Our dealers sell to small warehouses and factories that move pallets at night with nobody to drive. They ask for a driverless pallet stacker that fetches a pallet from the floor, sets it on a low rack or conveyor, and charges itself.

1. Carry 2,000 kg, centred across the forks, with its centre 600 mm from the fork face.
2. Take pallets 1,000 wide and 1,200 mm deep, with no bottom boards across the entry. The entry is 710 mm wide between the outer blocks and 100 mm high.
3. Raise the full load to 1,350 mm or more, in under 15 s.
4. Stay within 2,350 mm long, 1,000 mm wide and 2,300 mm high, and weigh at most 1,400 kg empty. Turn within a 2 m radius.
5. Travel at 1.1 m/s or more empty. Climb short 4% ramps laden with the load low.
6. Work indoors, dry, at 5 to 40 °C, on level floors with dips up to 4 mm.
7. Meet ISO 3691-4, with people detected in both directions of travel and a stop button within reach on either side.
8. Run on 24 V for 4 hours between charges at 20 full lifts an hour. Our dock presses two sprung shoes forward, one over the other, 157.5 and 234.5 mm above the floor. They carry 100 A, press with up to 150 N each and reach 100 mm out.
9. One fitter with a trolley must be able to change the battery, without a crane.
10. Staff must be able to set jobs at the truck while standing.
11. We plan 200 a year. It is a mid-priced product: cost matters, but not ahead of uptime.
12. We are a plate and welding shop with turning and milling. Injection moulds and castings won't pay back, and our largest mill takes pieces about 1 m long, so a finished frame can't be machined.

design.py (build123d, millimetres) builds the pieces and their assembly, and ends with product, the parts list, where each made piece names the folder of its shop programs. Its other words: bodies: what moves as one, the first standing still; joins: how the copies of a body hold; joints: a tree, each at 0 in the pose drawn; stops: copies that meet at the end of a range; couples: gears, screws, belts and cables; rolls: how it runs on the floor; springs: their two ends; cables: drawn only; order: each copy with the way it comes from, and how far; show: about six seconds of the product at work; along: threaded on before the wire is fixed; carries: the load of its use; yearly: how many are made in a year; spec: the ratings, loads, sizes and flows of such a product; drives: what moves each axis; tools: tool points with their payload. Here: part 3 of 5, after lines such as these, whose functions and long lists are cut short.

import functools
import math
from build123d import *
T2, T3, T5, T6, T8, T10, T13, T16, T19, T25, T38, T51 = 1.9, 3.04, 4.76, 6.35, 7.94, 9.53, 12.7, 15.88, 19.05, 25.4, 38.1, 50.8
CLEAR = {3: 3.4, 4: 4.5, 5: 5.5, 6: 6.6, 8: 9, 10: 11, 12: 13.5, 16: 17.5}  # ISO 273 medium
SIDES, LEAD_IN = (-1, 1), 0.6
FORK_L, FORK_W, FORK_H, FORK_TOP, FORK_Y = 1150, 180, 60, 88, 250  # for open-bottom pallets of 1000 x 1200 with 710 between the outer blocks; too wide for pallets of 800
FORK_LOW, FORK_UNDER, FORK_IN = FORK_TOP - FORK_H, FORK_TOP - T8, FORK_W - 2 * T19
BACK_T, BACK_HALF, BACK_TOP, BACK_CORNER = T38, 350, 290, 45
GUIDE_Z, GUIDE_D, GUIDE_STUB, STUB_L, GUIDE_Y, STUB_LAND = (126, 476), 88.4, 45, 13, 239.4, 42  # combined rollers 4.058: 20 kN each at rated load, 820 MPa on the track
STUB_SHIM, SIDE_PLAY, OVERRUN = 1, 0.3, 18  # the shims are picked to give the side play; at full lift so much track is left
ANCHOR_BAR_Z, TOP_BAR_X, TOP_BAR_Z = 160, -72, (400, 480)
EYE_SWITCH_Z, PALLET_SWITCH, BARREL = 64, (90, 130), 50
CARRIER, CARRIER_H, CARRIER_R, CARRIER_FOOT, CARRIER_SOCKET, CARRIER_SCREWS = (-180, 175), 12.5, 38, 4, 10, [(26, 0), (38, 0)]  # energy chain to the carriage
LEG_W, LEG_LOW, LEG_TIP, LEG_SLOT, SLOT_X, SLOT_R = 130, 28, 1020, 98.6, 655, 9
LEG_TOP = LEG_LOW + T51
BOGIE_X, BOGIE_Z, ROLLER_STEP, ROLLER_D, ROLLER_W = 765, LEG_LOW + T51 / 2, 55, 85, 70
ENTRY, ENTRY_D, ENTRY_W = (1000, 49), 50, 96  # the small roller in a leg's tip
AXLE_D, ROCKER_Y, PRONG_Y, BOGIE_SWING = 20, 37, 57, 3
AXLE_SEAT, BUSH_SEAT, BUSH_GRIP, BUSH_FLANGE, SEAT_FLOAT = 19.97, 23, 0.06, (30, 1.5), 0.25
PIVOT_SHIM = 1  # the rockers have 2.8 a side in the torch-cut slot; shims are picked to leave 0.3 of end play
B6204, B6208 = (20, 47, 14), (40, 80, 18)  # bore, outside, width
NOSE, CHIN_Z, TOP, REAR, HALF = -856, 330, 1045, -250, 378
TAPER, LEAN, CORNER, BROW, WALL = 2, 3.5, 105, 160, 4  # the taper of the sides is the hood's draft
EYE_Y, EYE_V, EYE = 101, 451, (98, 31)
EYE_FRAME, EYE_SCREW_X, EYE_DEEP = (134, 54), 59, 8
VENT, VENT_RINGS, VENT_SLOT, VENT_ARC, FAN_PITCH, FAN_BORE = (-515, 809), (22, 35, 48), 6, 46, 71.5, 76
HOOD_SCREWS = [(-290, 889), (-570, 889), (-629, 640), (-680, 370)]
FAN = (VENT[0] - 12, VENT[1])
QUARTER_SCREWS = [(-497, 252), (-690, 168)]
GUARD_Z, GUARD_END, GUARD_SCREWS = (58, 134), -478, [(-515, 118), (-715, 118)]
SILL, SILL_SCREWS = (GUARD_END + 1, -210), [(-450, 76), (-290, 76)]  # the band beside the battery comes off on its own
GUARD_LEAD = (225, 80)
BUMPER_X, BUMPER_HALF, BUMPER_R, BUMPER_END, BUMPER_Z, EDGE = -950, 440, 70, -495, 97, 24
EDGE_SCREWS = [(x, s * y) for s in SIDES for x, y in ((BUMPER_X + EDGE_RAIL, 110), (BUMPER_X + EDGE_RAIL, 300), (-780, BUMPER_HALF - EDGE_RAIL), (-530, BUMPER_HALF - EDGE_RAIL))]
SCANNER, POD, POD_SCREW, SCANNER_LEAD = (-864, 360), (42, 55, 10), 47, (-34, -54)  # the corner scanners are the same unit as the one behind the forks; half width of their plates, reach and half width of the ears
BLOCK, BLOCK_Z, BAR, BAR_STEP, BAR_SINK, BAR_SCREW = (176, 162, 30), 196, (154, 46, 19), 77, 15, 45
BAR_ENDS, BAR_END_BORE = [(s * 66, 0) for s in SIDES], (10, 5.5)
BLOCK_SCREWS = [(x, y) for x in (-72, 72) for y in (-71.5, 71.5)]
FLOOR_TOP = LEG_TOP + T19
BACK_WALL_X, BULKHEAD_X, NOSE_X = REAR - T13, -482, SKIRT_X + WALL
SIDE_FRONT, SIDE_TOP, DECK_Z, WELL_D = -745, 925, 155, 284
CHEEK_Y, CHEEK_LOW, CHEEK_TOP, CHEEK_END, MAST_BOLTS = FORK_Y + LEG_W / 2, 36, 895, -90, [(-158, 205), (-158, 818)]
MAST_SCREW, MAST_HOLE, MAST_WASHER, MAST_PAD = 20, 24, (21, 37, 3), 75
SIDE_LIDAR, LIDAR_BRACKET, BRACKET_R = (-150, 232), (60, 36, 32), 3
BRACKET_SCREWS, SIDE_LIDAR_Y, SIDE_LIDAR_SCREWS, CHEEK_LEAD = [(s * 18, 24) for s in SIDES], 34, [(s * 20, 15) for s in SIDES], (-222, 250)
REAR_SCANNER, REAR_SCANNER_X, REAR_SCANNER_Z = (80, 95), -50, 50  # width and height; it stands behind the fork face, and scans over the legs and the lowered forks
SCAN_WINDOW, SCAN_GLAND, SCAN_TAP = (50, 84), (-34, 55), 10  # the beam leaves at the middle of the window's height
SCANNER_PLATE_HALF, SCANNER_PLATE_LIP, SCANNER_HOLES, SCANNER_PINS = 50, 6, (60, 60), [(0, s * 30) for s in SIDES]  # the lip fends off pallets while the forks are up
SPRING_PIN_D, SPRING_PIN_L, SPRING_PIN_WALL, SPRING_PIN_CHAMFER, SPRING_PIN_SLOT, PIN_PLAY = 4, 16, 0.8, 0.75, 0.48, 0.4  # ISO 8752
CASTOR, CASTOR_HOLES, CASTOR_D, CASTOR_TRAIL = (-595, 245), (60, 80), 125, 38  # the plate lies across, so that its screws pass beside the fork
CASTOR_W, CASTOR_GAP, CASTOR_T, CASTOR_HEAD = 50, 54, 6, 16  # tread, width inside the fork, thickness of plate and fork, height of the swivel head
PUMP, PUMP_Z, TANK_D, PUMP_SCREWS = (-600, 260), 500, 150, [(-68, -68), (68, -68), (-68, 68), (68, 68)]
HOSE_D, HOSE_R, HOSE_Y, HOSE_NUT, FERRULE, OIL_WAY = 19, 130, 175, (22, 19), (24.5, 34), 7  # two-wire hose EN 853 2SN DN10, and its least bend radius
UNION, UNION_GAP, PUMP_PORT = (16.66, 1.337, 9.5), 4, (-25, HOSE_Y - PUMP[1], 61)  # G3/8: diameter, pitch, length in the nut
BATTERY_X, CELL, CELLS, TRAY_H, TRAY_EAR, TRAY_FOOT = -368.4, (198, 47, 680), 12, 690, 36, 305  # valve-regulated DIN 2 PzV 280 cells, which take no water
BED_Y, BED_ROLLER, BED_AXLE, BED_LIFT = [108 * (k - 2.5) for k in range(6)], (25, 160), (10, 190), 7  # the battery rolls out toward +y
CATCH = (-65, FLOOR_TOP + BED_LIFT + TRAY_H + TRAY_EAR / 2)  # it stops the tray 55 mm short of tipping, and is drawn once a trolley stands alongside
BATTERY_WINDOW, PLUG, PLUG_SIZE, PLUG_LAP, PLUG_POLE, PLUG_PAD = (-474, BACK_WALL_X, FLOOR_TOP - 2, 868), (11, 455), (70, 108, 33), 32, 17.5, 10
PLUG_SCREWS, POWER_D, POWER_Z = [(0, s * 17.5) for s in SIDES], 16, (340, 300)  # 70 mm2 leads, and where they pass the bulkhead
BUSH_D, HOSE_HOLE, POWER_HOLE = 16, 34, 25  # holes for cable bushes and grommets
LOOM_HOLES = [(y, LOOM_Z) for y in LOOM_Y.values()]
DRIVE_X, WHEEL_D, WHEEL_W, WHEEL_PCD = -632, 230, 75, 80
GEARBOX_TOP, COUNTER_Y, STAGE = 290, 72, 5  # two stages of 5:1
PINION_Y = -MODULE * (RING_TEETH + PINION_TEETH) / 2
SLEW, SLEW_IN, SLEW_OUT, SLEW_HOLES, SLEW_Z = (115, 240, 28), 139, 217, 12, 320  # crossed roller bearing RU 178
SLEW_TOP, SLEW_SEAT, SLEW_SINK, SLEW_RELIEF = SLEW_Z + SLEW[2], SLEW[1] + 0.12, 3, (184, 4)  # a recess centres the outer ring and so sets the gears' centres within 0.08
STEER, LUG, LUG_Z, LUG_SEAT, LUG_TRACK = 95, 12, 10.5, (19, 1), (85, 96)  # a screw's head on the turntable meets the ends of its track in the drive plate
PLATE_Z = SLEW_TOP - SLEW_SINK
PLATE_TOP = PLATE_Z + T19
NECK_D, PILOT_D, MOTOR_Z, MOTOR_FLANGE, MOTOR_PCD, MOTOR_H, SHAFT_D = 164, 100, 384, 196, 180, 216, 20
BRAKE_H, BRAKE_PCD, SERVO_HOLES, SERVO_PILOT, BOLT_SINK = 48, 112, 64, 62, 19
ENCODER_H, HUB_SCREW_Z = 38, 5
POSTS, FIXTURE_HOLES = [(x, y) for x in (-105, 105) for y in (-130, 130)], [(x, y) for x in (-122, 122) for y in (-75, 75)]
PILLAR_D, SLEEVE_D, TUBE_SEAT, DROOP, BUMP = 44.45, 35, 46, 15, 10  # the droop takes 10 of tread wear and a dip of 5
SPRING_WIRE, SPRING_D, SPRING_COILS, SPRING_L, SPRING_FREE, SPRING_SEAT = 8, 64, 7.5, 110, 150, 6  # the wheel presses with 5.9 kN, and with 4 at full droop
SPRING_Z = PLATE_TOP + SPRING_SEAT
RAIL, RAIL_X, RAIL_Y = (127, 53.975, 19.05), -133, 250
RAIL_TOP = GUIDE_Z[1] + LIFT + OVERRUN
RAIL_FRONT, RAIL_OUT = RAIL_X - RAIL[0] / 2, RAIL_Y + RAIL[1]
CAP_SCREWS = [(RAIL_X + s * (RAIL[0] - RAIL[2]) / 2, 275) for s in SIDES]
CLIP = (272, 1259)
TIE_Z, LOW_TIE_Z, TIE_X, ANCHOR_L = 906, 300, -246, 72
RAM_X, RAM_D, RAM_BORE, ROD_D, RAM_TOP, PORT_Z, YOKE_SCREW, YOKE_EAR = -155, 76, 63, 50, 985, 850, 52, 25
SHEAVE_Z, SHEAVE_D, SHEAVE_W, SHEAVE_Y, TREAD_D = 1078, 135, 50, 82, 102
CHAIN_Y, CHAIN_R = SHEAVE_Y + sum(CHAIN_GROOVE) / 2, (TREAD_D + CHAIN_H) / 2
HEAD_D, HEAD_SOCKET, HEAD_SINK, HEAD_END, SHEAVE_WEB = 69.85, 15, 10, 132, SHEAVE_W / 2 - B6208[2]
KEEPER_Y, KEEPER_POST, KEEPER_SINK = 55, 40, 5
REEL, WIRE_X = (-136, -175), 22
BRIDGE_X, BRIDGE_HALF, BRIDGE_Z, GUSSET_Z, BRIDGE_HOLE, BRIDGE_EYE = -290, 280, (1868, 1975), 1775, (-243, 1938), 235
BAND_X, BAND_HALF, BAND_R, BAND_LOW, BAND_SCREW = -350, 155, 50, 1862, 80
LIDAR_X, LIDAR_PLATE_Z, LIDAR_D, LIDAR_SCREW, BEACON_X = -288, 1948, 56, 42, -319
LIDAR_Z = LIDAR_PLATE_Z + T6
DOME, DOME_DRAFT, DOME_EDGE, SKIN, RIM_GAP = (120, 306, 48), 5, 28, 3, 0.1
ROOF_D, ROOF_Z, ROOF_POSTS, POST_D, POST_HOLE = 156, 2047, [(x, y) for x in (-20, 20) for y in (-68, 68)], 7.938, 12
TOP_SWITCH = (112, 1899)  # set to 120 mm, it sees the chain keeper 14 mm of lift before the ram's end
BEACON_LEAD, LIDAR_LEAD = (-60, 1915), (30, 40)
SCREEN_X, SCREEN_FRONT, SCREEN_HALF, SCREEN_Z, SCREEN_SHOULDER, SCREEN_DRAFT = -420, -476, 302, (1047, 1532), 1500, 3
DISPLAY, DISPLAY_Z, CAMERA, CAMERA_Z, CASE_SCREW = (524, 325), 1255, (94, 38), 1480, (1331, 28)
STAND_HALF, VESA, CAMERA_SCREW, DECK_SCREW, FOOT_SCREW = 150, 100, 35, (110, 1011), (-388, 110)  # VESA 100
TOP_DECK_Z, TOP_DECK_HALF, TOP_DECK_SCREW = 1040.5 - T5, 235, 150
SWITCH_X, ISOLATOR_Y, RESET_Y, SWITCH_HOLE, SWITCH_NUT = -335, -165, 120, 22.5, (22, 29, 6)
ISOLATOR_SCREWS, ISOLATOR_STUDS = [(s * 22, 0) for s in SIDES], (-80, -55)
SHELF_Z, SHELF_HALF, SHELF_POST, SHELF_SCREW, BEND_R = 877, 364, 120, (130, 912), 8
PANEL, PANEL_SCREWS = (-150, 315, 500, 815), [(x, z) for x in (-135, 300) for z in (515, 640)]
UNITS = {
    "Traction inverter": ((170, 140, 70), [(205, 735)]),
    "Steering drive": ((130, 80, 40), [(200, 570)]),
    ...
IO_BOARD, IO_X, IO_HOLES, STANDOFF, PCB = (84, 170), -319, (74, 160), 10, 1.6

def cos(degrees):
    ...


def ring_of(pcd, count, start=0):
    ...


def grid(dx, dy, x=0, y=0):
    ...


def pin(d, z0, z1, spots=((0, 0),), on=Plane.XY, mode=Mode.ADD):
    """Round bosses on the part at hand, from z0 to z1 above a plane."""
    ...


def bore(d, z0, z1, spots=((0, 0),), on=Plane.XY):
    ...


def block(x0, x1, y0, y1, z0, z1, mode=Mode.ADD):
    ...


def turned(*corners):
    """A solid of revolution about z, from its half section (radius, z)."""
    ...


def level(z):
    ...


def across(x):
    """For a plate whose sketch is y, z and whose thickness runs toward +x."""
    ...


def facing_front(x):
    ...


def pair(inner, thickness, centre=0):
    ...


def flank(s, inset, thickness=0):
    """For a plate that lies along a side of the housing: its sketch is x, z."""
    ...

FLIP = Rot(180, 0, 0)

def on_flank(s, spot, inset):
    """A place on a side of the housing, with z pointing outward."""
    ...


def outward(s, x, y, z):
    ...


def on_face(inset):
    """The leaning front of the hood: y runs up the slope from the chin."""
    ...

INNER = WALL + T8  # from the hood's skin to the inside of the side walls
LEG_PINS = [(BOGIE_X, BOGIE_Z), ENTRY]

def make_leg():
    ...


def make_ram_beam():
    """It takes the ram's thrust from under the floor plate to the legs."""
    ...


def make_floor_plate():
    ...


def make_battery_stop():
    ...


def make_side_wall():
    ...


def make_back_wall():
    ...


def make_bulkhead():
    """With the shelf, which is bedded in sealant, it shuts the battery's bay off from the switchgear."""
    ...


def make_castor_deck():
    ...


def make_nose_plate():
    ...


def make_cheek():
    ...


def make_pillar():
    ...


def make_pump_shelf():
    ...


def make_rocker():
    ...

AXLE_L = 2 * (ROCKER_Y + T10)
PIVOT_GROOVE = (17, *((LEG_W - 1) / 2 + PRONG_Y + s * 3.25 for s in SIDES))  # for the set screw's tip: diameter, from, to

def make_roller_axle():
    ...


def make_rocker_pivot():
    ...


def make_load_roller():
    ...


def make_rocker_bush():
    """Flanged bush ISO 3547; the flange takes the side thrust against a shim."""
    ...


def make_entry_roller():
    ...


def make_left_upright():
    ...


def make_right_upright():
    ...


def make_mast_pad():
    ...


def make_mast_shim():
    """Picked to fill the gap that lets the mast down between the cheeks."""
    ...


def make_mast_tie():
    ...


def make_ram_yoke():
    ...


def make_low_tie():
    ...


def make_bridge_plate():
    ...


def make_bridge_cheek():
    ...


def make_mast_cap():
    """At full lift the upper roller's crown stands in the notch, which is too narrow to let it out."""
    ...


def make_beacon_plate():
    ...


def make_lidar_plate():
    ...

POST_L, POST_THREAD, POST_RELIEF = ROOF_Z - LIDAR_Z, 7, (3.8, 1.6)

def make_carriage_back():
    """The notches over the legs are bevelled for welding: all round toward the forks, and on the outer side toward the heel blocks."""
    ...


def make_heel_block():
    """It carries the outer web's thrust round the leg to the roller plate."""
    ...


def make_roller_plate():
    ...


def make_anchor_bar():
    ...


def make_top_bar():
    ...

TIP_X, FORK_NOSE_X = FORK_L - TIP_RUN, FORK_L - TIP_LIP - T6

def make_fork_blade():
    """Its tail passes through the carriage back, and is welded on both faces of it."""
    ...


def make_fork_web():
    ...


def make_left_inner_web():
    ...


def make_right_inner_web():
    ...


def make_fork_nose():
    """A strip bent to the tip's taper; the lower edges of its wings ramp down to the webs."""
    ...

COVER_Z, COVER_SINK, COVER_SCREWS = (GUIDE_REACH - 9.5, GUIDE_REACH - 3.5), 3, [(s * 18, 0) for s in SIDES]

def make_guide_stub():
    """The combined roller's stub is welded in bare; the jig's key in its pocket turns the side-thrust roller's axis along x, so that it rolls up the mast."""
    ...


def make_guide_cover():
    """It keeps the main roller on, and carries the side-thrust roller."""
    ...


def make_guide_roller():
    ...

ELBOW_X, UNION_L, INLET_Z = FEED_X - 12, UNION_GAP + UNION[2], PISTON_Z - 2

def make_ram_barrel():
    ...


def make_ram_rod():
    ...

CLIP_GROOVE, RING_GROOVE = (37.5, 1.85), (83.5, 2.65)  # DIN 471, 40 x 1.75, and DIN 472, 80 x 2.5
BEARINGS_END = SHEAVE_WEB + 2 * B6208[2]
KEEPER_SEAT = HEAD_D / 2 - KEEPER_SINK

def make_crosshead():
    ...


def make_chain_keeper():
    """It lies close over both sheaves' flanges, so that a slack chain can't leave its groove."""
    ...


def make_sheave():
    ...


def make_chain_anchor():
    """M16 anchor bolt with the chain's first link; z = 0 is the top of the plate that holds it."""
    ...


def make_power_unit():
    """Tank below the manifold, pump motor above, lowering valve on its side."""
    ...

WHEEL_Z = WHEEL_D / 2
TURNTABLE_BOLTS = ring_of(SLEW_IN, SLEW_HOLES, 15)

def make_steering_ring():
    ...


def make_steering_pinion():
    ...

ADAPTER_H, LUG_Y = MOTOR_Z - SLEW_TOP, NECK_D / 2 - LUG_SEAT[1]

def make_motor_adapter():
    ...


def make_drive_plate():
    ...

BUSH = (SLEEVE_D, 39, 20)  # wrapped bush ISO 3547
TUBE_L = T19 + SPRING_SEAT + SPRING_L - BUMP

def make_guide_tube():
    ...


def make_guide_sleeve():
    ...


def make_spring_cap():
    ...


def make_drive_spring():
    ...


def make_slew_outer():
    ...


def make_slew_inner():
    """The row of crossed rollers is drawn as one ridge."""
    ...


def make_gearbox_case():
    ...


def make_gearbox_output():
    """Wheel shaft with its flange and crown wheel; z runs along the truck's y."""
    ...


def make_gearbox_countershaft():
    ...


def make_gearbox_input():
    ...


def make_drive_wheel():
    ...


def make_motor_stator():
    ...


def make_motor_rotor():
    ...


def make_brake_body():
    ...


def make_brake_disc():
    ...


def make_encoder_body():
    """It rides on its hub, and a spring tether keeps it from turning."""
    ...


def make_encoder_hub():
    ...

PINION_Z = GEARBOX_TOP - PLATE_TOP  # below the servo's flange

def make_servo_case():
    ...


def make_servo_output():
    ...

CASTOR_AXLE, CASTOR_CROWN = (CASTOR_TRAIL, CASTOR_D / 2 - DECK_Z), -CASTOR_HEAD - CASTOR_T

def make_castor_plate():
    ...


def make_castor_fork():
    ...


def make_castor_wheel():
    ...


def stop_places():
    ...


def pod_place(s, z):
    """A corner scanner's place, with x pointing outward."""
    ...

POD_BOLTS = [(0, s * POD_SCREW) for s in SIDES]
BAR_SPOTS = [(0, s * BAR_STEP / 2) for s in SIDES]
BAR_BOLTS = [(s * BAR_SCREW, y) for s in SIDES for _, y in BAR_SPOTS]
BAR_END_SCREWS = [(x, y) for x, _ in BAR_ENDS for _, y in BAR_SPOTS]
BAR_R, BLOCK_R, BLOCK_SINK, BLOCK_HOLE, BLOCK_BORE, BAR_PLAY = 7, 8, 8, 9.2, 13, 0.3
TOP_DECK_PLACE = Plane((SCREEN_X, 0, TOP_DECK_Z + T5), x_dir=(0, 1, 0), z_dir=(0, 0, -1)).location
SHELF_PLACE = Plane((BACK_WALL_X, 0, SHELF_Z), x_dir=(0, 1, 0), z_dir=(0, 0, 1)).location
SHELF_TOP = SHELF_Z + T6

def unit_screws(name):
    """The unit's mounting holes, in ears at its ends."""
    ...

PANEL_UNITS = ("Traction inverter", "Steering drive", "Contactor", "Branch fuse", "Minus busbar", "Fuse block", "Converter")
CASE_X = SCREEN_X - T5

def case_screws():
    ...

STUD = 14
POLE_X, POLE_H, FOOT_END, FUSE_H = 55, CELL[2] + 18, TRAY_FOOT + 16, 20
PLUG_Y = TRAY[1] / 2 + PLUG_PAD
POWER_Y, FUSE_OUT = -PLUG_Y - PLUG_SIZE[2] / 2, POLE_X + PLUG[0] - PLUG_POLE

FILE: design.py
def make_battery_plug():
    wide, long, high = PLUG_SIZE
    with BuildPart() as half:
        block(-wide / 2, wide / 2, PLUG_LAP - 1.5 * long, -long / 2, 0, high)
        block(-wide / 2, wide / 2, -long / 2, PLUG_LAP - long / 2, high / 2, high)
    return half.part


def make_lidar():
    with BuildPart() as lidar:
        add(turned((0, 0), (LIDAR_D / 2, 0), (LIDAR_D / 2, 50), (LIDAR_D / 2 - 2, 52), (LIDAR_D / 2, 84), (LIDAR_D / 2, 90, 2), (0, 90)))
        block(-12, 12, -LIDAR_SCREW - 8, LIDAR_SCREW + 8, 0, 4)
        bore(CLEAR[4], 0, 4, [(0, s * LIDAR_SCREW) for s in SIDES])
    return lidar.part


def make_side_lidar_base():
    with BuildPart() as base:
        block(-25, 25, -25, 25, 0, 42)
        fillet(base.edges().filter_by(Axis.Z), 4)
        bore(3, 0, 7, SIDE_LIDAR_SCREWS)
    return base.part


def make_side_lidar_head():
    return turned((0, 42), (23, 42), (21, 70, 6), (0, 70))


def make_safety_scanner():
    """It looks along +x; the spine behind its window carries the cap and the lead."""
    half, (low, high) = REAR_SCANNER[0] / 2, SCAN_WINDOW
    with BuildPart() as scanner:
        block(-half, half, -half, half, 0, low)
        fillet(scanner.edges().filter_by(Axis.Z), 8)
        add(turned((0, low), (half - 12, low), (half - 4, high), (half - 1, high), (half - 1, REAR_SCANNER[1], 3), (0, REAR_SCANNER[1])))
        block(-half, 14 - half, -20, 20, low, REAR_SCANNER[1])
        pin(9, 0, half - 6, [SCAN_GLAND], Plane.XZ)
        bore(5, 0, SCAN_TAP, grid(*SCANNER_HOLES))
        bore(SPRING_PIN_D + PIN_PLAY, 0, SCAN_TAP, SCANNER_PINS)
    return scanner.part


def make_beacon():
    return turned((0, -20), (8, -20), (8, 0), (27, 0), (27, 50, 26), (0, 50))


def make_photocell():
    """M12 barrel; it looks along +z."""
    with BuildPart() as cell:
        pin(12, -BARREL, 0)
        pin(8, -BARREL - 8, -BARREL)
    return cell.part


def make_height_encoder():
    with BuildPart() as reel:
        block(-30, 30, -26, 26, 0, 44)
        fillet(reel.edges().filter_by(Axis.Y).group_by(Axis.Z)[-1], 6)
        block(-46, -30, -26, 26, 0, 4)
        pin(8, 44, 48, [(WIRE_X, 0)])
        bore(CLEAR[5], 0, 4, [(-38, s * 18) for s in SIDES])
    return reel.part


def make_wire_end():
    with BuildPart() as end:
        hexagon(7, -6, 0)
        pin(4, 0, 6)
    return end.part


def fan_frame(depth):
    with BuildPart() as frame:
        block(-40, 40, -40, 40, 0, 6)
        fillet(frame.edges().filter_by(Axis.Z), 4)
        pin(79, 0, depth)
        bore(4, 0, 6, grid(FAN_PITCH, FAN_PITCH))
    return frame.part


def make_fan():
    with BuildPart() as fan:
        add(fan_frame(25))
        bore(FAN_BORE, 0, 25)
        pin(35, 0, 24)
        for angle in (0, 90):
            Box(78, 4, 3, rotation=(0, 0, angle), align=(Align.CENTER, Align.CENTER, Align.MIN))
        with Locations(*[Rot(0, 0, 360 * k / 7) * Pos(26, 0, 14) * Rot(40, 0, 0) for k in range(7)]):
            Box(20, 18, 1.2)
    return fan.part


def make_horn():
    with BuildPart() as horn:
        add(fan_frame(8))
        add(turned((0, 8), (39, 8), (22, 20), (22, 28), (0, 28)))
        add(turned((0, 0), (36, 0), (10, 14), (0, 12)), mode=Mode.SUBTRACT)
    return horn.part


def make_stop_body():
    with BuildPart() as body:
        pin(29.5, 0, 11)
        pin(22, -13, 0)
        block(-7, 7, -7, 7, -47, -13)  # two NC contacts
        bore(18.2, 5, 11)
    return body.part


def make_key_switch():
    with BuildPart() as switch:
        pin(29.5, 0, 11)
        pin(18, 11, 14)
        pin(22, -13, 0)
        block(-7, 7, -7, 7, -40, -13)
        block(-4, 4, -1, 1, 2, 14, Mode.SUBTRACT)
    return switch.part


def make_reset_button():
    with BuildPart() as button:
        pin(29.5, 0, 11)
        pin(22, -13, 12)
        block(-7, 7, -7, 7, -40, -13)
    return button.part


def make_isolator_body():
    with BuildPart() as body:
        block(-30, 30, -25, 25, -92, 0)
        fillet(body.edges().filter_by(Axis.Z), 4)
        pin(20, 0, 24)
        pin(10, -30 - STUD, -30, [(0, z) for z in ISOLATOR_STUDS], Plane.YZ)
        bore(5, -10, 0, ISOLATOR_SCREWS)
    return body.part


def make_isolator_knob():
    return turned((0, 24), (12, 24), (12, 30), (27, 34, 1.5), (27, 48, 9), (0, 48))


def make_stop_head():
    return turned((0, 10), (9, 10), (9, 20), (20, 20, 1.5), (20, 39, 9), (0, 39))


def make_cable_bush():
    return turned((5.5, -9), (BUSH_D / 2 - 1, -9), (BUSH_D / 2 + 0.25, -7), (BUSH_D / 2 + 0.25, 0), (10, 0), (10, 1.5), (6.5, 1.5), (5.5, 0.5))


def grommet(hole, inside):
    seat = hole / 2
    return turned((inside / 2, -9), (seat - 1, -9), (seat + 0.3, -7), (seat + 0.3, 0), (seat + 4, 0), (seat + 4, 2), (inside / 2, 2))


def make_dome_grommet():
    return turned((POST_D / 2 - 0.25, -6), (POST_HOLE / 2 - 0.5, -6), (POST_HOLE / 2 + 0.25, -4), (POST_HOLE / 2 + 0.25, 0), (7.5, 0), (7.5, 1), (POST_D / 2 - 0.25, 1))


def make_catch_body():
    """Index plunger M20 x 1.5; z = 0 is the end of its thread."""
    with BuildPart() as body:
        pin(20, 0, 33)
        hexagon(22, 33, 43)
        bore(12.06, 0, 43)
    return body.part


def make_catch_pin():
    return turned((0, -12), (5, -12), (6, -11), (6, 43), (10, 43), (10, 54), (16.5, 62, 3), (16.5, 75, 7), (0, 75))


def make_carrier_end():
    with BuildPart() as end:
        block(-9, 44, -12, 12, 0, CARRIER_FOOT)
        block(-9, 9, -12, 12, -CARRIER_SOCKET, 0)
        block(-3, 3, -7, 7, -CARRIER_SOCKET, CARRIER_FOOT, Mode.SUBTRACT)
        block(-7, 7, -12, 0, -7, -1, Mode.SUBTRACT)
        bore(CLEAR[4], 0, CARRIER_FOOT, CARRIER_SCREWS)
    return end.part


def make_cable_clip():
    with BuildPart() as clip:
        block(-7, 16, -6, 6, 0, 1.5)
        pin(12, -6, 6, [(14, 6)], Plane.XZ)
        bore(9, -6, 6, [(14, 6)], Plane.XZ)
        bore(CLEAR[5], 0, 2)
    return clip.part


# ---------------------------------------------------------------- Standard parts

CAP_HEAD = {3: (5.5, 2.5), 4: (7, 3), 5: (8.5, 4), 6: (10, 5), 8: (13, 6), 10: (16, 8), 12: (18, 10), 16: (24, 14), 20: (30, 17)}  # ISO 4762: head, key
BUTTON_HEAD = {4: (7.6, 2.2, 2.5), 5: (9.5, 2.75, 3), 6: (10.5, 3.3, 4), 8: (14, 4.4, 5)}  # ISO 7380: head, height, key


def hexagon(flats, z0, z1, mode=Mode.ADD):
    extrude(Face(Wire.make_polygon([(x, y, z0) for x, y in ring_of(flats / cos(30), 6)])), amount=z1 - z0, dir=(0, 0, 1), mode=mode)


def shank(d, length):
    return [(0, -length), (d / 2 - 0.35, -length), (d / 2, 0.35 - length), (d / 2, 0)]


@functools.cache
def cap_screw(d, length):
    head, key = CAP_HEAD[d]
    with BuildPart() as screw:
        add(turned(*shank(d, length), (head / 2, 0), (head / 2, 0.9 * d), (head / 2 - 0.1 * d, d), (0, d)))
        hexagon(key, 0.45 * d, d, Mode.SUBTRACT)
    return screw.part


@functools.cache
def button_screw(d, length):
    head, high, key = BUTTON_HEAD[d]
    with BuildPart() as screw:
        add(turned(*shank(d, length), (head / 2, 0), (head / 2, 0.2 * high), (0.38 * head, 0.7 * high), (0.25 * head, high), (0, high)))
        hexagon(key, 0.35 * high, high, Mode.SUBTRACT)
    return screw.part


def set_screw(d, length):
    with BuildPart() as screw:
        add(turned(*shank(d, length), (0, 0)))
        hexagon(d / 2, -0.6 * d, 0, Mode.SUBTRACT)
    return screw.part


def nut(d, flats, high):
    with BuildPart() as part:
        hexagon(flats, 0, high)
        bore(d, 0, high)
    return part.part


def spring_pin():
    with BuildPart() as part:
        pin(SPRING_PIN_D, -SPRING_PIN_L, 0)
        chamfer(part.edges().filter_by(GeomType.CIRCLE), SPRING_PIN_CHAMFER, SPRING_PIN_WALL / 2)
        bore(SPRING_PIN_D - 2 * SPRING_PIN_WALL, -SPRING_PIN_L, 0)
        block(-SPRING_PIN_SLOT / 2, SPRING_PIN_SLOT / 2, -SPRING_PIN_D, 0, -SPRING_PIN_L, 0, Mode.SUBTRACT)
    return part.part


def standoff():
    with BuildPart() as part:
        hexagon(5.5, 0, STANDOFF)
        pin(3, -6, 0)
        bore(3, 3, STANDOFF)
    return part.part


def tube(inside, outside, length):
    return turned((inside / 2, 0), (outside / 2, 0), (outside / 2, length), (inside / 2, length))


def inner_ring(d, outside, width):
    race = d / 2 + 0.16 * (outside - d)
    return turned((d / 2, 0, 1), (race, 0), (race, 0.3 * width), (race + 2, width / 2), (race, 0.7 * width), (race, width), (d / 2, width, 1))


def outer_ring(d, outside, width):
    race, seal = d / 2 + 0.16 * (outside - d) + 0.03, outside / 2 - 0.14 * (outside - d)
    return turned((race, 0.5), (seal, 0.5), (seal, 0), (outside / 2, 0, 1), (outside / 2, width, 1), (seal, width), (seal, width - 0.5), (race, width - 0.5), (race, 0.7 * width), (race + 2, width / 2), (race, 0.3 * width))


def circlip(inside, outside, thickness):
    with BuildPart() as clip:
        add(tube(inside, outside, thickness))
        block(0, outside, -outside / 12, outside / 12, 0, thickness, Mode.SUBTRACT)
    return clip.part


# ---------------------------------------------------------------- Where each copy stands

HOME = Location()
DRIVE = Pos(DRIVE_X, 0, 0)
AXLE = DRIVE * outward(1, 0, 0, WHEEL_Z)
MOTOR, BRAKE = DRIVE * level(MOTOR_Z), DRIVE * level(MOTOR_Z + MOTOR_H)
SERVO = Pos(DRIVE_X, PINION_Y, PLATE_TOP)
POWER_UNIT = Pos(*PUMP, PUMP_Z + T8)
BATTERY = Pos(BATTERY_X, 0, FLOOR_TOP + BED_LIFT)
BED = [across(BATTERY_X) * Pos(y, FLOOR_TOP + BED_LIFT - BED_ROLLER[0] / 2) for y in BED_Y]
PLUS_POLE = BATTERY * Pos(-POLE_X, (1 - CELLS) / 2 * CELL[1], T3 + POLE_H)

CONNECTOR = BATTERY * outward(-1, PLUG[0], PLUG_Y, PLUG[1])
CATCH_PLACE = across(BACK_WALL_X) * Pos(*CATCH)
PANEL_FACE = facing_front(BULKHEAD_X - T6)
BLOCK_BACK = facing_front(NOSE_X) * Pos(0, BLOCK_Z)
CASE = facing_front(CASE_X)
LIDAR = Pos(LIDAR_X, 0, LIDAR_Z)
IO = Pos(IO_X, 0, SHELF_TOP + STANDOFF)
CASTORS = [Pos(CASTOR[0], s * CASTOR[1], DECK_Z) for s in SIDES]
ROLLERS = [outward(1, BOGIE_X + k * ROLLER_STEP, s * FORK_Y, ROLLER_D / 2) for s in SIDES for k in SIDES]
ROLLER_BEARINGS = [roller * turn * Pos(0, 0, ROLLER_W / 2 - B6204[2]) for roller in ROLLERS for turn in (HOME, FLIP)]
ROCKERS = [place * Pos(BOGIE_X, BOGIE_Z) for s in SIDES for place in pair(ROCKER_Y, T10, s * FORK_Y)]
GUIDES = [outward(s, RAIL_X, GUIDE_Y + STUB_SHIM, z) for s in SIDES for z in GUIDE_Z]
SHEAVES = [outward(s, RAM_X, SHEAVE_Y, SHEAVE_Z) for s in SIDES]
SHEAVE_BEARINGS = [sheave * Pos(0, 0, z) for sheave in SHEAVES for z in (SHEAVE_WEB, SHEAVE_WEB + B6208[2])]
ANCHORS = [Pos(RAM_X + k * CHAIN_R, s * CHAIN_Y, z) for k, z in ((-1, TIE_Z + T38), (1, ANCHOR_BAR_Z + T19)) for s in SIDES]
UNDER_ANCHORS = [anchor * level(-grip) * FLIP for anchor, grip in zip(ANCHORS, (T38, T38, T19, T19))]
PODS = [pod_place(s, BUMPER_Z + T6) for s in SIDES]
EYES = [on_face(2 * WALL) * Pos(s * EYE_Y, EYE_V) for s in SIDES]
VENTS = [on_flank(s, FAN, INNER) * FLIP for s in SIDES]
STOPS = stop_places()
STOP_GRIP = CORNER - math.sqrt((CORNER - WALL) ** 2 - (SWITCH_NUT[1] / 2) ** 2)
PHOTOCELLS = [*(across(FORK_NOSE_X + T10) * Pos(s * FORK_Y, EYE_SWITCH_Z) for s in SIDES), across(0) * Pos(*PALLET_SWITCH), across(BRIDGE_X + BARREL) * Pos(*TOP_SWITCH)]
ISOLATOR, KEY_SWITCH, RESET = (Pos(SWITCH_X, y, TOP_DECK_Z + T5) for y in (ISOLATOR_Y, 0, RESET_Y))
BRACKET = Pos(SIDE_LIDAR[0], CHEEK_Y + T13, SIDE_LIDAR[1])
SCANNER_FOOT = Pos(REAR_SCANNER_X, 0, REAR_SCANNER_Z)
MAST_JOINTS = [outward(s, x, CHEEK_Y, z) for s in SIDES for x, z in MAST_BOLTS]
KEEPER_POSTS = [Pos(RAM_X, s * KEEPER_Y, SHEAVE_Z + KEEPER_SEAT) for s in SIDES]
CARRIER_ENDS = [Pos(*CARRIER, TIE_Z + T38) * Rot(0, 0, 180), Pos(CARRIER[0] + 2 * CARRIER_R, CARRIER[1], ANCHOR_BAR_Z - CARRIER_FOOT)]
CLIPS = [Plane((RAIL_FRONT, s * CLIP[0], CLIP[1]), x_dir=(0, -s, 0), z_dir=(-1, 0, 0)).location for s in SIDES]
BUSHES = {
    "Back wall-1": [across(REAR) * Pos(*spot) for spot in LOOM_HOLES],
    "Bridge plate-1": [across(BRIDGE_X + T13) * Pos(*BEACON_LEAD)],
    "Lidar plate-1": [LIDAR * Pos(*LIDAR_LEAD)],
    "Bumper plate-1": [place * Pos(*SCANNER_LEAD) for place in PODS],
    "Toe guard-1": [facing_front(NOSE_X - T5) * Pos(s * GUARD_LEAD[0], GUARD_LEAD[1]) for s in SIDES],
    "Cheek-2": [outward(1, CHEEK_LEAD[0], CHEEK_Y + T13, CHEEK_LEAD[1])],
}
BUSH_HOLDERS = [holder for holder, places in BUSHES.items() for _ in places]
UNIT_AT = {name: [(PANEL_FACE if name in PANEL_UNITS else level(SHELF_TOP)) * Pos(*spot) for spot in spots] for name, (_, spots) in UNITS.items()}


def spread(place, spots, z=0, turn=HOME):
    return [place * Pos(x, y, z) * turn for x, y in spots]


def each(places, spots, z=0, turn=HOME):
    return [spot for place in places for spot in spread(place, spots, z, turn)]


def cell_y(k):
    return (k - (CELLS - 1) / 2) * CELL[1]


def units_screws(names):
    return [spot for name in names for spot in each(UNIT_AT[name], unit_screws(name), 4)]


MIDDLE = [(0, 0)]


AT = {
    "Floor plate": [level(LEG_TOP)],
    "Leg": [Pos(0, s * FORK_Y, LEG_LOW) for s in SIDES],
    "Ram beam": [Pos(RAM_X, 0, LEG_LOW)],
    "Side wall": [flank(s, WALL, T8) for s in SIDES],
    "Back wall": [across(BACK_WALL_X)],
    "Bulkhead": [across(BULKHEAD_X)],
    "Castor deck": [level(DECK_Z)],
    "Nose plate": [across(NOSE_X)],
    "Cheek": pair(CHEEK_Y, T13),
    "Pillar": spread(DRIVE, POSTS, DECK_Z + T16),
    "Pump shelf": [level(PUMP_Z)],
    "Battery stop": [Pos(BATTERY_X, -FOOT_END - 16, FLOOR_TOP)],
    "Rocker": ROCKERS,
    "Rocker bush": [outward(k, BOGIE_X, AXLE_L / 2 + k * s * FORK_Y, BOGIE_Z) for s in SIDES for k in SIDES],
    "Roller axle": each(ROLLERS, MIDDLE, -AXLE_L / 2),
    "Roller shim": each(ROLLER_BEARINGS, MIDDLE, B6204[2]),
    "Roller spacer": each(ROLLERS, MIDDLE, B6204[2] - ROLLER_W / 2),
    "Roller bearing inner": ROLLER_BEARINGS,
    "Roller bearing outer": ROLLER_BEARINGS,
    "Load roller": ROLLERS,
    "Entry roller": [outward(1, ENTRY[0], s * FORK_Y, ENTRY[1]) for s in SIDES],
    "Rocker pivot": [outward(1, x, s * FORK_Y - (LEG_W - 1) / 2, z) for x, z in LEG_PINS for s in SIDES],
    "Pivot shim": [outward(k, x, LEG_SLOT / 2 - PIVOT_SHIM + k * s * FORK_Y, z) for s in SIDES for x, z in LEG_PINS for k in SIDES],
    "Pivot screw": [Pos(x, s * FORK_Y + PRONG_Y, z + PIVOT_GROOVE[0] / 2 + 12) for x, z in LEG_PINS for s in SIDES],
    "Castor plate": CASTORS,
    "Castor fork": CASTORS,
    "Castor wheel": [place * outward(1, CASTOR_AXLE[0], 0, CASTOR_AXLE[1]) for place in CASTORS],
    "Castor screw": each(CASTORS, grid(*CASTOR_HOLES), -CASTOR_T, FLIP),
    "Gearbox case": [DRIVE],
    "Gearbox output": [AXLE],
    "Gearbox countershaft": [DRIVE * Pos(0, COUNTER_Y)],
    "Gearbox input": [DRIVE],
    "Drive wheel": [AXLE],
    "Wheel screw": spread(AXLE, ring_of(WHEEL_PCD, 5), 10, FLIP),
    "Steering ring": [DRIVE * level(GEARBOX_TOP)],
    "Slew outer": [DRIVE * level(SLEW_Z)],
    "Slew inner": [DRIVE * level(SLEW_Z)],
    "Slew screw": spread(DRIVE, ring_of(SLEW_OUT, SLEW_HOLES, 15), SLEW_Z + 8.6, FLIP),
    "Drive plate": [DRIVE * level(PLATE_Z)],
    "Guide tube": spread(DRIVE, POSTS, PLATE_Z),
    "Guide bush": [spot for z in (0.5, TUBE_L - BUSH[2] - 0.5) for spot in spread(DRIVE, POSTS, PLATE_Z + z)],
    "Guide sleeve": spread(DRIVE, POSTS, PLATE_Z - DROOP),
    "Drive spring": spread(DRIVE, POSTS, SPRING_Z),
    "Spring cap": spread(DRIVE, POSTS, SPRING_Z + SPRING_L),
    "Guide screw": spread(DRIVE, POSTS, SPRING_Z + SPRING_L + T8),
    "Motor adapter": [DRIVE * level(SLEW_TOP)],
    "Steering lug": [DRIVE * outward(1, 0, LUG_Y, SLEW_TOP + LUG_Z)],
    "Turntable screw": spread(DRIVE, TURNTABLE_BOLTS, MOTOR_Z - BOLT_SINK),
    "Motor stator": [MOTOR],
    "Motor rotor": [MOTOR],
    "Motor screw": spread(MOTOR, ring_of(MOTOR_PCD, 4, 45), 12),
    "Brake body": [BRAKE],
    "Brake disc": [BRAKE],
    "Brake screw": spread(BRAKE, ring_of(BRAKE_PCD, 3, 60), BRAKE_H),
    "Encoder body": [BRAKE * level(BRAKE_H)],
    "Encoder hub": [BRAKE * level(BRAKE_H)],
    "Hub screw": [BRAKE * across(11) * Pos(0, BRAKE_H + HUB_SCREW_Z)],
    "Encoder screw": spread(BRAKE, ring_of(68, 2, 90), BRAKE_H + 2),
    "Servo case": [SERVO],
    "Servo output": [SERVO],
    "Servo screw": spread(SERVO, grid(SERVO_HOLES, SERVO_HOLES), 10),
    "Steering pinion": [SERVO * level(PINION_Z)],
    "Pinion washer": [SERVO * level(PINION_Z - 2)],
    "Pinion screw": [SERVO * level(PINION_Z - 2) * FLIP],
    "Left upright": [Pos(RAIL_X, RAIL_OUT, LEG_TOP) * Rot(0, 0, 180)],
    "Right upright": [Pos(RAIL_X, -RAIL_OUT, LEG_TOP)],
    "Mast tie": [level(TIE_Z)],
    "Low tie": [level(LOW_TIE_Z)],
    "Bridge plate": [across(BRIDGE_X)],
    "Bridge cheek": pair(BRIDGE_HALF - T13, T13),
    "Beacon plate": [level(BRIDGE_Z[0])],
    "Lidar plate": [Pos(LIDAR_X, 0, LIDAR_PLATE_Z)],
    "Mast pad": each(MAST_JOINTS, MIDDLE, RAIL_OUT - CHEEK_Y),
    "Mast shim": each(MAST_JOINTS, MIDDLE, RAIL_OUT + T10 - CHEEK_Y),
    "Mast washer": each(MAST_JOINTS, MIDDLE, T13),
    "Mast screw": each(MAST_JOINTS, MIDDLE, T13 + MAST_WASHER[2]),
    "Mast cap": [level(RAIL_TOP), level(RAIL_TOP + T13) * FLIP],
    "Cap screw": [Pos(x, s * y, RAIL_TOP + T13) for s in SIDES for x, y in CAP_SCREWS],
    "Carriage back": [across(-BACK_T)],
    "Heel block": [facing_front(-BACK_T), across(-BACK_T - T25)],
    "Roller plate": pair(GUIDE_Y - T19, T19),
    "Anchor bar": [level(ANCHOR_BAR_Z)],
    "Top bar": [across(TOP_BAR_X)],
    "Fork blade": [Pos(0, s * FORK_Y, FORK_UNDER) for s in SIDES],
    "Fork web": pair(FORK_Y + FORK_IN / 2, T19),
    "Right inner web": pair(FORK_Y - FORK_W / 2, T19)[:1],
    "Left inner web": pair(FORK_Y - FORK_W / 2, T19)[1:],
    "Fork nose": [Pos(0, s * FORK_Y, 0) for s in SIDES],
    "Stub shim": each(GUIDES, MIDDLE, -STUB_SHIM),
    "Guide stub": GUIDES,
    "Guide roller": GUIDES,
    "Guide cover": GUIDES,
    "Guide cover screw": each(GUIDES, COVER_SCREWS, COVER_Z[1] - COVER_SINK),
    "Ram barrel": [Pos(RAM_X, 0, 0)],
    "Ram rod": [Pos(RAM_X, 0, 0)],
    "Ram yoke": [Pos(RAM_X, 0, TIE_Z + (T38 - T19) / 2)],
    "Yoke screw": spread(across(RAM_X + YOKE_EAR), [(s * YOKE_SCREW, TIE_Z + T38 / 2) for s in SIDES]),
    "Crosshead": [Pos(RAM_X, 0, SHEAVE_Z) * Rot(90, 0, 0)],
    "Crosshead screw": [Pos(RAM_X, 0, SHEAVE_Z + HEAD_D / 2 - HEAD_SINK)],
    "Keeper post": KEEPER_POSTS,
    "Chain keeper": [Pos(RAM_X, 0, SHEAVE_Z + KEEPER_SEAT + KEEPER_POST)],
    "Keeper screw": each(KEEPER_POSTS, MIDDLE, KEEPER_POST + T8),
    "Sheave": SHEAVES,
    "Sheave bearing inner": SHEAVE_BEARINGS,
    "Sheave bearing outer": SHEAVE_BEARINGS,
    "Sheave ring": each(SHEAVES, MIDDLE, BEARINGS_END),
    "Sheave clip": each(SHEAVES, MIDDLE, BEARINGS_END),
    "Chain anchor": ANCHORS,
    "Upper anchor nut": ANCHORS,
    "Lower anchor nut": UNDER_ANCHORS,
    "Anchor lock nut": each(UNDER_ANCHORS, MIDDLE, 14.8),
    "Power unit": [POWER_UNIT],
    "Pump screw": spread(POWER_UNIT, PUMP_SCREWS, 10),
    "Hose end": [POWER_UNIT * Pos(*PUMP_PORT) * level(UNION_GAP), facing_front(RAM_X + ELBOW_X - UNION_GAP) * Pos(-HOSE_Y, PORT_Z)],
    "Bed axle": each(BED, MIDDLE, -BED_AXLE[1] / 2),
    "Bed roller": each(BED, MIDDLE, -BED_ROLLER[1] / 2),
    "Battery tray": [BATTERY],
    "Battery cell": [BATTERY * Pos(0, cell_y(k), T3) for k in range(CELLS)],
    "Battery link": [BATTERY * Pos(POLE_X * (-1) ** k, cell_y(k + 0.5), T3 + POLE_H) for k in range(CELLS - 1)],
    "Battery spacer": spread(BATTERY, [(0, s * TRAY_FOOT) for s in SIDES], -BED_LIFT),
    "Battery screw": spread(BATTERY, [(0, s * TRAY_FOOT) for s in SIDES], 8),
    "Catch body": [CATCH_PLACE],
    "Catch pin": [CATCH_PLACE],
    "Catch nut": [CATCH_PLACE * level(T13)],
    "Battery socket": [CONNECTOR],
    "Battery plug": [CONNECTOR],
    "Socket screw": spread(CONNECTOR, PLUG_SCREWS, PLUG_SIZE[2]),
    "Power panel": [facing_front(BULKHEAD_X)],
    "Panel screw": spread(PANEL_FACE, PANEL_SCREWS),
    "Traction inverter": UNIT_AT["Traction inverter"],
    "Steering drive": UNIT_AT["Steering drive"],
    "Contactor": UNIT_AT["Contactor"],
    "Main fuse": [PLUS_POLE],
    "Pole screw": [PLUS_POLE * level(5)],
    "Branch fuse": UNIT_AT["Branch fuse"],
    "Minus busbar": UNIT_AT["Minus busbar"],
    "Fuse block": UNIT_AT["Fuse block"],
    "Converter": UNIT_AT["Converter"],
    "Power unit screw": units_screws(PANEL_UNITS),
    "Shelf": [SHELF_PLACE],
    "Shelf screw": spread(facing_front(BACK_WALL_X - T6), [(s * SHELF_SCREW[0], SHELF_SCREW[1]) for s in SIDES]),
    "Shelf post screw": [Pos(BULKHEAD_X + T8 / 2, s * SHELF_POST, SHELF_TOP) for s in SIDES],
    "Computer": UNIT_AT["Computer"],
    "Safety controller": UNIT_AT["Safety controller"],
    "Control unit screw": units_screws(["Computer", "Safety controller"]),
    "Standoff": spread(IO, grid(*IO_HOLES), -STANDOFF),
    "IO board": [IO],
    "IO board screw": spread(IO, grid(*IO_HOLES), PCB),
    "Fan": VENTS[:1],
    "Horn": VENTS[1:],
    "Vent screw": each(VENTS, grid(FAN_PITCH, FAN_PITCH), -T8, FLIP),
    "Photocell": PHOTOCELLS,
    "Photocell nut": [place * level(-depth) * turn for place, depth, turn in zip(PHOTOCELLS, (T10, T10, BACK_T, BARREL - T13), (FLIP, FLIP, FLIP, HOME))],
    "Height encoder": [Pos(*REEL, FLOOR_TOP)],
    "Wire end": [Pos(REEL[0] + WIRE_X, REEL[1], ANCHOR_BAR_Z)],
    "Reel screw": [Pos(REEL[0] - 38, REEL[1] + s * 18, FLOOR_TOP + 4) for s in SIDES],
    "Carrier end": CARRIER_ENDS,
    "Carrier screw": spread(CARRIER_ENDS[0], CARRIER_SCREWS, CARRIER_FOOT) + spread(CARRIER_ENDS[1], CARRIER_SCREWS, 0, FLIP),
    "Cable bush": [place for places in BUSHES.values() for place in places],
    "Hose grommet": [facing_front(BULKHEAD_X) * Pos(-HOSE_Y, PORT_Z)],
    "Ferrule grommet": [facing_front(BACK_WALL_X) * Pos(-HOSE_Y, PORT_Z)],
    "Power grommet": spread(facing_front(BULKHEAD_X), [(-POWER_Y, z) for z in POWER_Z]),
    "Cable clip": CLIPS,
    "Clip screw": each(CLIPS, MIDDLE, 1.5),
    "Lidar": [LIDAR],
    "Lidar screw": spread(LIDAR, [(0, s * LIDAR_SCREW) for s in SIDES], 4),
    "Lidar dome": [LIDAR],
    "Dome grommet": spread(LIDAR, ROOF_POSTS, DOME[2]),
    "Lidar band": [Pos(BAND_X, 0, BAND_LOW)],
    "Band screw": spread(facing_front(BAND_X), [(s * BAND_SCREW, BRIDGE_Z[0] + T10 / 2) for s in SIDES]),
    "Roof post": spread(LIDAR, ROOF_POSTS),
    "Lidar roof": [Pos(LIDAR_X, 0, ROOF_Z)],
    "Roof screw": spread(LIDAR, ROOF_POSTS, POST_L + T5),
    "Beacon": [Pos(BEACON_X, 0, BRIDGE_Z[0]) * FLIP],
    "Beacon nut": [Pos(BEACON_X, 0, BRIDGE_Z[0] + T10)],
    "Lidar bracket": [BRACKET],
    "Bracket screw": [BRACKET * outward(1, x, T3, z) for x, z in BRACKET_SCREWS],
    "Side lidar base": [BRACKET * Pos(0, SIDE_LIDAR_Y, T3)],
    "Side lidar head": [BRACKET * Pos(0, SIDE_LIDAR_Y, T3)],
    "Side lidar screw": spread(BRACKET * Pos(0, SIDE_LIDAR_Y), SIDE_LIDAR_SCREWS, 0, FLIP),
    "Screen stand": [facing_front(SCREEN_X)],
    "Stand screw": [Pos(FOOT_SCREW[0], s * FOOT_SCREW[1], SHELF_TOP + T5) for s in SIDES],
    "Display": [CASE],
    "Camera": [CASE * Pos(0, CAMERA_Z)],
    "Display screw": spread(across(SCREEN_X), grid(VESA, VESA, 0, DISPLAY_Z) + [(s * CAMERA_SCREW, CAMERA_Z) for s in SIDES]),
    "Screen case": [CASE],
    "Screen lip": [across(SCREEN_X)],
    "Case screw": [CASE * place for place in case_screws()],
    "Top deck": [TOP_DECK_PLACE],
    "Deck screw": [Pos(REAR - T13 / 2, s * TOP_DECK_SCREW, TOP_DECK_Z + T5) for s in SIDES],
    "Deck stand screw": spread(CASE, [(s * DECK_SCREW[0], DECK_SCREW[1]) for s in SIDES]),
    "Stop body": STOPS,
    "Stop head": STOPS,
    "Key switch": [KEY_SWITCH],
    "Reset button": [RESET],
    "Switch nut": each(STOPS, MIDDLE, -STOP_GRIP - SWITCH_NUT[2]) + each([KEY_SWITCH, RESET], MIDDLE, -T5 - SWITCH_NUT[2]),
    "Isolator body": [ISOLATOR * level(-T5)],
    "Isolator knob": [ISOLATOR * level(-T5)],
    "Isolator screw": spread(ISOLATOR, ISOLATOR_SCREWS),
    "Toe guard": [HOME],
    "Bumper plate": [level(BUMPER_Z)],
    "Guard screw": [on_flank(s, spot, WALL - T5) for s in SIDES for spot in GUARD_SCREWS],
    "Sill": [flank(s, WALL - T5, T5) for s in SIDES],
    "Sill screw": [on_flank(s, spot, WALL - T5) for s in SIDES for spot in SILL_SCREWS],
    "Switch edge": [level(BUMPER_Z)],
    "Edge screw": spread(level(BUMPER_Z + T6), EDGE_SCREWS),
    "Scanner pod": PODS,
    "Safety scanner": each(PODS, MIDDLE, T8) + [SCANNER_FOOT],
    "Scanner screw": each(PODS, grid(*SCANNER_HOLES), 0, FLIP),
    "Pod screw": each(PODS, POD_BOLTS, T8),
    "Contact block": [BLOCK_BACK],
    "Contact bar": spread(BLOCK_BACK, BAR_SPOTS, BLOCK[2] - BAR_SINK),
    "Bar sleeve": spread(BLOCK_BACK, BAR_BOLTS),
    "Bar washer": spread(BLOCK_BACK, BAR_BOLTS, -2),
    "Bar screw": spread(BLOCK_BACK, BAR_BOLTS, -2, FLIP),
    "Bar end screw": spread(BLOCK_BACK, BAR_END_SCREWS, BLOCK[2] - BAR_SINK + BAR[2] - BAR_END_BORE[1]),
    "Block sleeve": spread(BLOCK_BACK, BLOCK_SCREWS),
    "Block screw": spread(BLOCK_BACK, BLOCK_SCREWS, BLOCK[2] - BLOCK_SINK + 1),
    "Hood": [HOME],
    "Face shield": [HOME],
    "Light strip": [on_face(WALL)],
    "Eye lens": EYES,
    "Eye frame": each(EYES, MIDDLE, -EYE_DEEP),
    "Eye board": each(EYES, MIDDLE, -EYE_DEEP - PCB),
    "Eye screw": each(EYES, [(s * EYE_SCREW_X, 0) for s in SIDES], -EYE_DEEP - PCB, FLIP),
    "Quarter panel": [flank(s, 0, WALL) for s in SIDES],
    "Skirt": [HOME],
    "Cover screw": [on_flank(s, spot, -T2) for s in SIDES for spot in HOOD_SCREWS + QUARTER_SCREWS],
    "Scanner plate": [SCANNER_FOOT * level(-T8)],
    "Locating pin": spread(SCANNER_FOOT, SCANNER_PINS, SPRING_PIN_L - T8),
    "Rear scanner screw": spread(SCANNER_FOOT, grid(*SCANNER_HOLES), -T8, FLIP),
}


def copies(name, piece):
    return [piece.moved(place) for place in AT[name]]


if __name__ == "__main__":
    assembly = Compound(children=[
        *copies("Floor plate", make_floor_plate()),  # Floor plate
        *copies("Leg", make_leg()),  # Leg
        *copies("Ram beam", make_ram_beam()),  # Ram beam
        *copies("Side wall", make_side_wall()),  # Side wall
        *copies("Back wall", make_back_wall()),  # Back wall
        *copies("Bulkhead", make_bulkhead()),  # Bulkhead
        *copies("Castor deck", make_castor_deck()),  # Castor deck
        *copies("Nose plate", make_nose_plate()),  # Nose plate
        *copies("Cheek", make_cheek()),  # Cheek
        *copies("Pillar", make_pillar()),  # Pillar
        *copies("Pump shelf", make_pump_shelf()),  # Pump shelf
        *copies("Battery stop", make_battery_stop()),  # Battery stop
        *copies("Rocker", make_rocker()),  # Rocker
        *copies("Rocker bush", make_rocker_bush()),  # Rocker bush
        *copies("Roller axle", make_roller_axle()),  # Roller axle
        *copies("Roller shim", tube(AXLE_D + 0.1, 28, 2)),  # Roller shim
        *copies("Roller spacer", tube(AXLE_D + 0.2, 26, ROLLER_W - 2 * B6204[2])),  # Roller spacer
        *copies("Roller bearing inner", inner_ring(*B6204)),  # Roller bearing inner
        *copies("Roller bearing outer", outer_ring(*B6204)),  # Roller bearing outer
        *copies("Load roller", make_load_roller()),  # Load roller
        *copies("Entry roller", make_entry_roller()),  # Entry roller
        *copies("Rocker pivot", make_rocker_pivot()),  # Rocker pivot
        *copies("Pivot shim", tube(AXLE_D + 0.1, 28, PIVOT_SHIM)),  # Pivot shim
        *copies("Pivot screw", set_screw(6, 12)),  # Pivot screw
        *copies("Castor plate", make_castor_plate()),  # Castor plate
        *copies("Castor fork", make_castor_fork()),  # Castor fork
        *copies("Castor wheel", make_castor_wheel()),  # Castor wheel
        *copies("Castor screw", cap_screw(8, 20)),  # Castor screw
        *copies("Gearbox case", make_gearbox_case()),  # Gearbox case
        *copies("Gearbox output", make_gearbox_output()),  # Gearbox output
        *copies("Gearbox countershaft", make_gearbox_countershaft()),  # Gearbox countershaft
        *copies("Gearbox input", make_gearbox_input()),  # Gearbox input
        *copies("Drive wheel", make_drive_wheel()),  # Drive wheel
        *copies("Wheel screw", cap_screw(12, 30)),  # Wheel screw
        *copies("Steering ring", make_steering_ring()),  # Steering ring
        *copies("Slew outer", make_slew_outer()),  # Slew outer
        *copies("Slew inner", make_slew_inner()),  # Slew inner
        *copies("Slew screw", cap_screw(8, 35)),  # Slew screw
        *copies("Drive plate", make_drive_plate()),  # Drive plate
        *copies("Guide tube", make_guide_tube()),  # Guide tube
        *copies("Guide bush", tube(BUSH[0], BUSH[1] + BUSH_GRIP, BUSH[2])),  # Guide bush
        *copies("Guide sleeve", make_guide_sleeve()),  # Guide sleeve
        *copies("Drive spring", make_drive_spring()),  # Drive spring
        *copies("Spring cap", make_spring_cap()),  # Spring cap
        *copies("Guide screw", cap_screw(16, 180)),  # Guide screw
        *copies("Motor adapter", make_motor_adapter()),  # Motor adapter
        *copies("Steering lug", cap_screw(LUG, 16)),  # Steering lug
        *copies("Turntable screw", cap_screw(8, 90)),  # Turntable screw
        *copies("Motor stator", make_motor_stator()),  # Motor stator
        *copies("Motor rotor", make_motor_rotor()),  # Motor rotor
        *copies("Motor screw", cap_screw(8, 25)),  # Motor screw
        *copies("Brake body", make_brake_body()),  # Brake body
        *copies("Brake disc", make_brake_disc()),  # Brake disc
        *copies("Brake screw", cap_screw(6, 60)),  # Brake screw
        *copies("Encoder body", make_encoder_body()),  # Encoder body
        *copies("Encoder hub", make_encoder_hub()),  # Encoder hub
        *copies("Hub screw", set_screw(4, 5)),  # Hub screw
        *copies("Encoder screw", cap_screw(3, 8)),  # Encoder screw
        *copies("Servo case", make_servo_case()),  # Servo case
        *copies("Servo output", make_servo_output()),  # Servo output
        *copies("Servo screw", cap_screw(6, 25)),  # Servo screw
        *copies("Steering pinion", make_steering_pinion()),  # Steering pinion
        *copies("Pinion washer", tube(6.4, 25, 2)),  # Pinion washer
        *copies("Pinion screw", button_screw(6, 16)),  # Pinion screw

        *copies("Left upright", make_left_upright()),  # Left upright
        *copies("Right upright", make_right_upright()),  # Right upright
        *copies("Mast tie", make_mast_tie()),  # Mast tie
        *copies("Low tie", make_low_tie()),  # Low tie
        *copies("Bridge plate", make_bridge_plate()),  # Bridge plate
        *copies("Bridge cheek", make_bridge_cheek()),  # Bridge cheek
        *copies("Beacon plate", make_beacon_plate()),  # Beacon plate
        *copies("Lidar plate", make_lidar_plate()),  # Lidar plate
        *copies("Mast pad", make_mast_pad()),  # Mast pad
        *copies("Mast shim", make_mast_shim()),  # Mast shim
        *copies("Mast washer", tube(*MAST_WASHER)),  # Mast washer
        *copies("Mast screw", cap_screw(MAST_SCREW, 40)),  # Mast screw
        *copies("Mast cap", make_mast_cap()),  # Mast cap
        *copies("Cap screw", button_screw(8, 25)),  # Cap screw
        *copies("Carriage back", make_carriage_back()),  # Carriage back
        *copies("Heel block", make_heel_block()),  # Heel block
        *copies("Roller plate", make_roller_plate()),  # Roller plate
        *copies("Anchor bar", make_anchor_bar()),  # Anchor bar
        *copies("Top bar", make_top_bar()),  # Top bar
        *copies("Fork blade", make_fork_blade()),  # Fork blade
        *copies("Fork web", make_fork_web()),  # Fork web
        *copies("Right inner web", make_right_inner_web()),  # Right inner web
        *copies("Left inner web", make_left_inner_web()),  # Left inner web
        *copies("Fork nose", make_fork_nose()),  # Fork nose
        *copies("Stub shim", tube(GUIDE_STUB + 0.1, 55, STUB_SHIM)),  # Stub shim
        *copies("Guide stub", make_guide_stub()),  # Guide stub
        *copies("Guide roller", make_guide_roller()),  # Guide roller
        *copies("Guide cover", make_guide_cover()),  # Guide cover
        *copies("Guide cover screw", button_screw(5, 12)),  # Guide cover screw
        *copies("Ram barrel", make_ram_barrel()),  # Ram barrel
        *copies("Ram rod", make_ram_rod()),  # Ram rod
        *copies("Ram yoke", make_ram_yoke()),  # Ram yoke
        *copies("Yoke screw", cap_screw(8, 40)),  # Yoke screw
        *copies("Crosshead", make_crosshead()),  # Crosshead
        *copies("Crosshead screw", cap_screw(10, 60)),  # Crosshead screw
        *copies("Keeper post", tube(8.4, 16, KEEPER_POST)),  # Keeper post
        *copies("Chain keeper", make_chain_keeper()),  # Chain keeper
        *copies("Keeper screw", cap_screw(8, 60)),  # Keeper screw
        *copies("Sheave", make_sheave()),  # Sheave
        *copies("Sheave bearing inner", inner_ring(*B6208)),  # Sheave bearing inner
        *copies("Sheave bearing outer", outer_ring(*B6208)),  # Sheave bearing outer
        *copies("Sheave ring", circlip(72, RING_GROOVE[0], 2.5)),  # Sheave ring
        *copies("Sheave clip", circlip(CLIP_GROOVE[0], 46.5, 1.75)),  # Sheave clip
        *copies("Chain anchor", make_chain_anchor()),  # Chain anchor
        *copies("Upper anchor nut", nut(16, 24, 14.8)),  # Upper anchor nut
        *copies("Lower anchor nut", nut(16, 24, 14.8)),  # Lower anchor nut
        *copies("Anchor lock nut", nut(16, 24, 8)),  # Anchor lock nut
        *copies("Power unit", make_power_unit()),  # Power unit
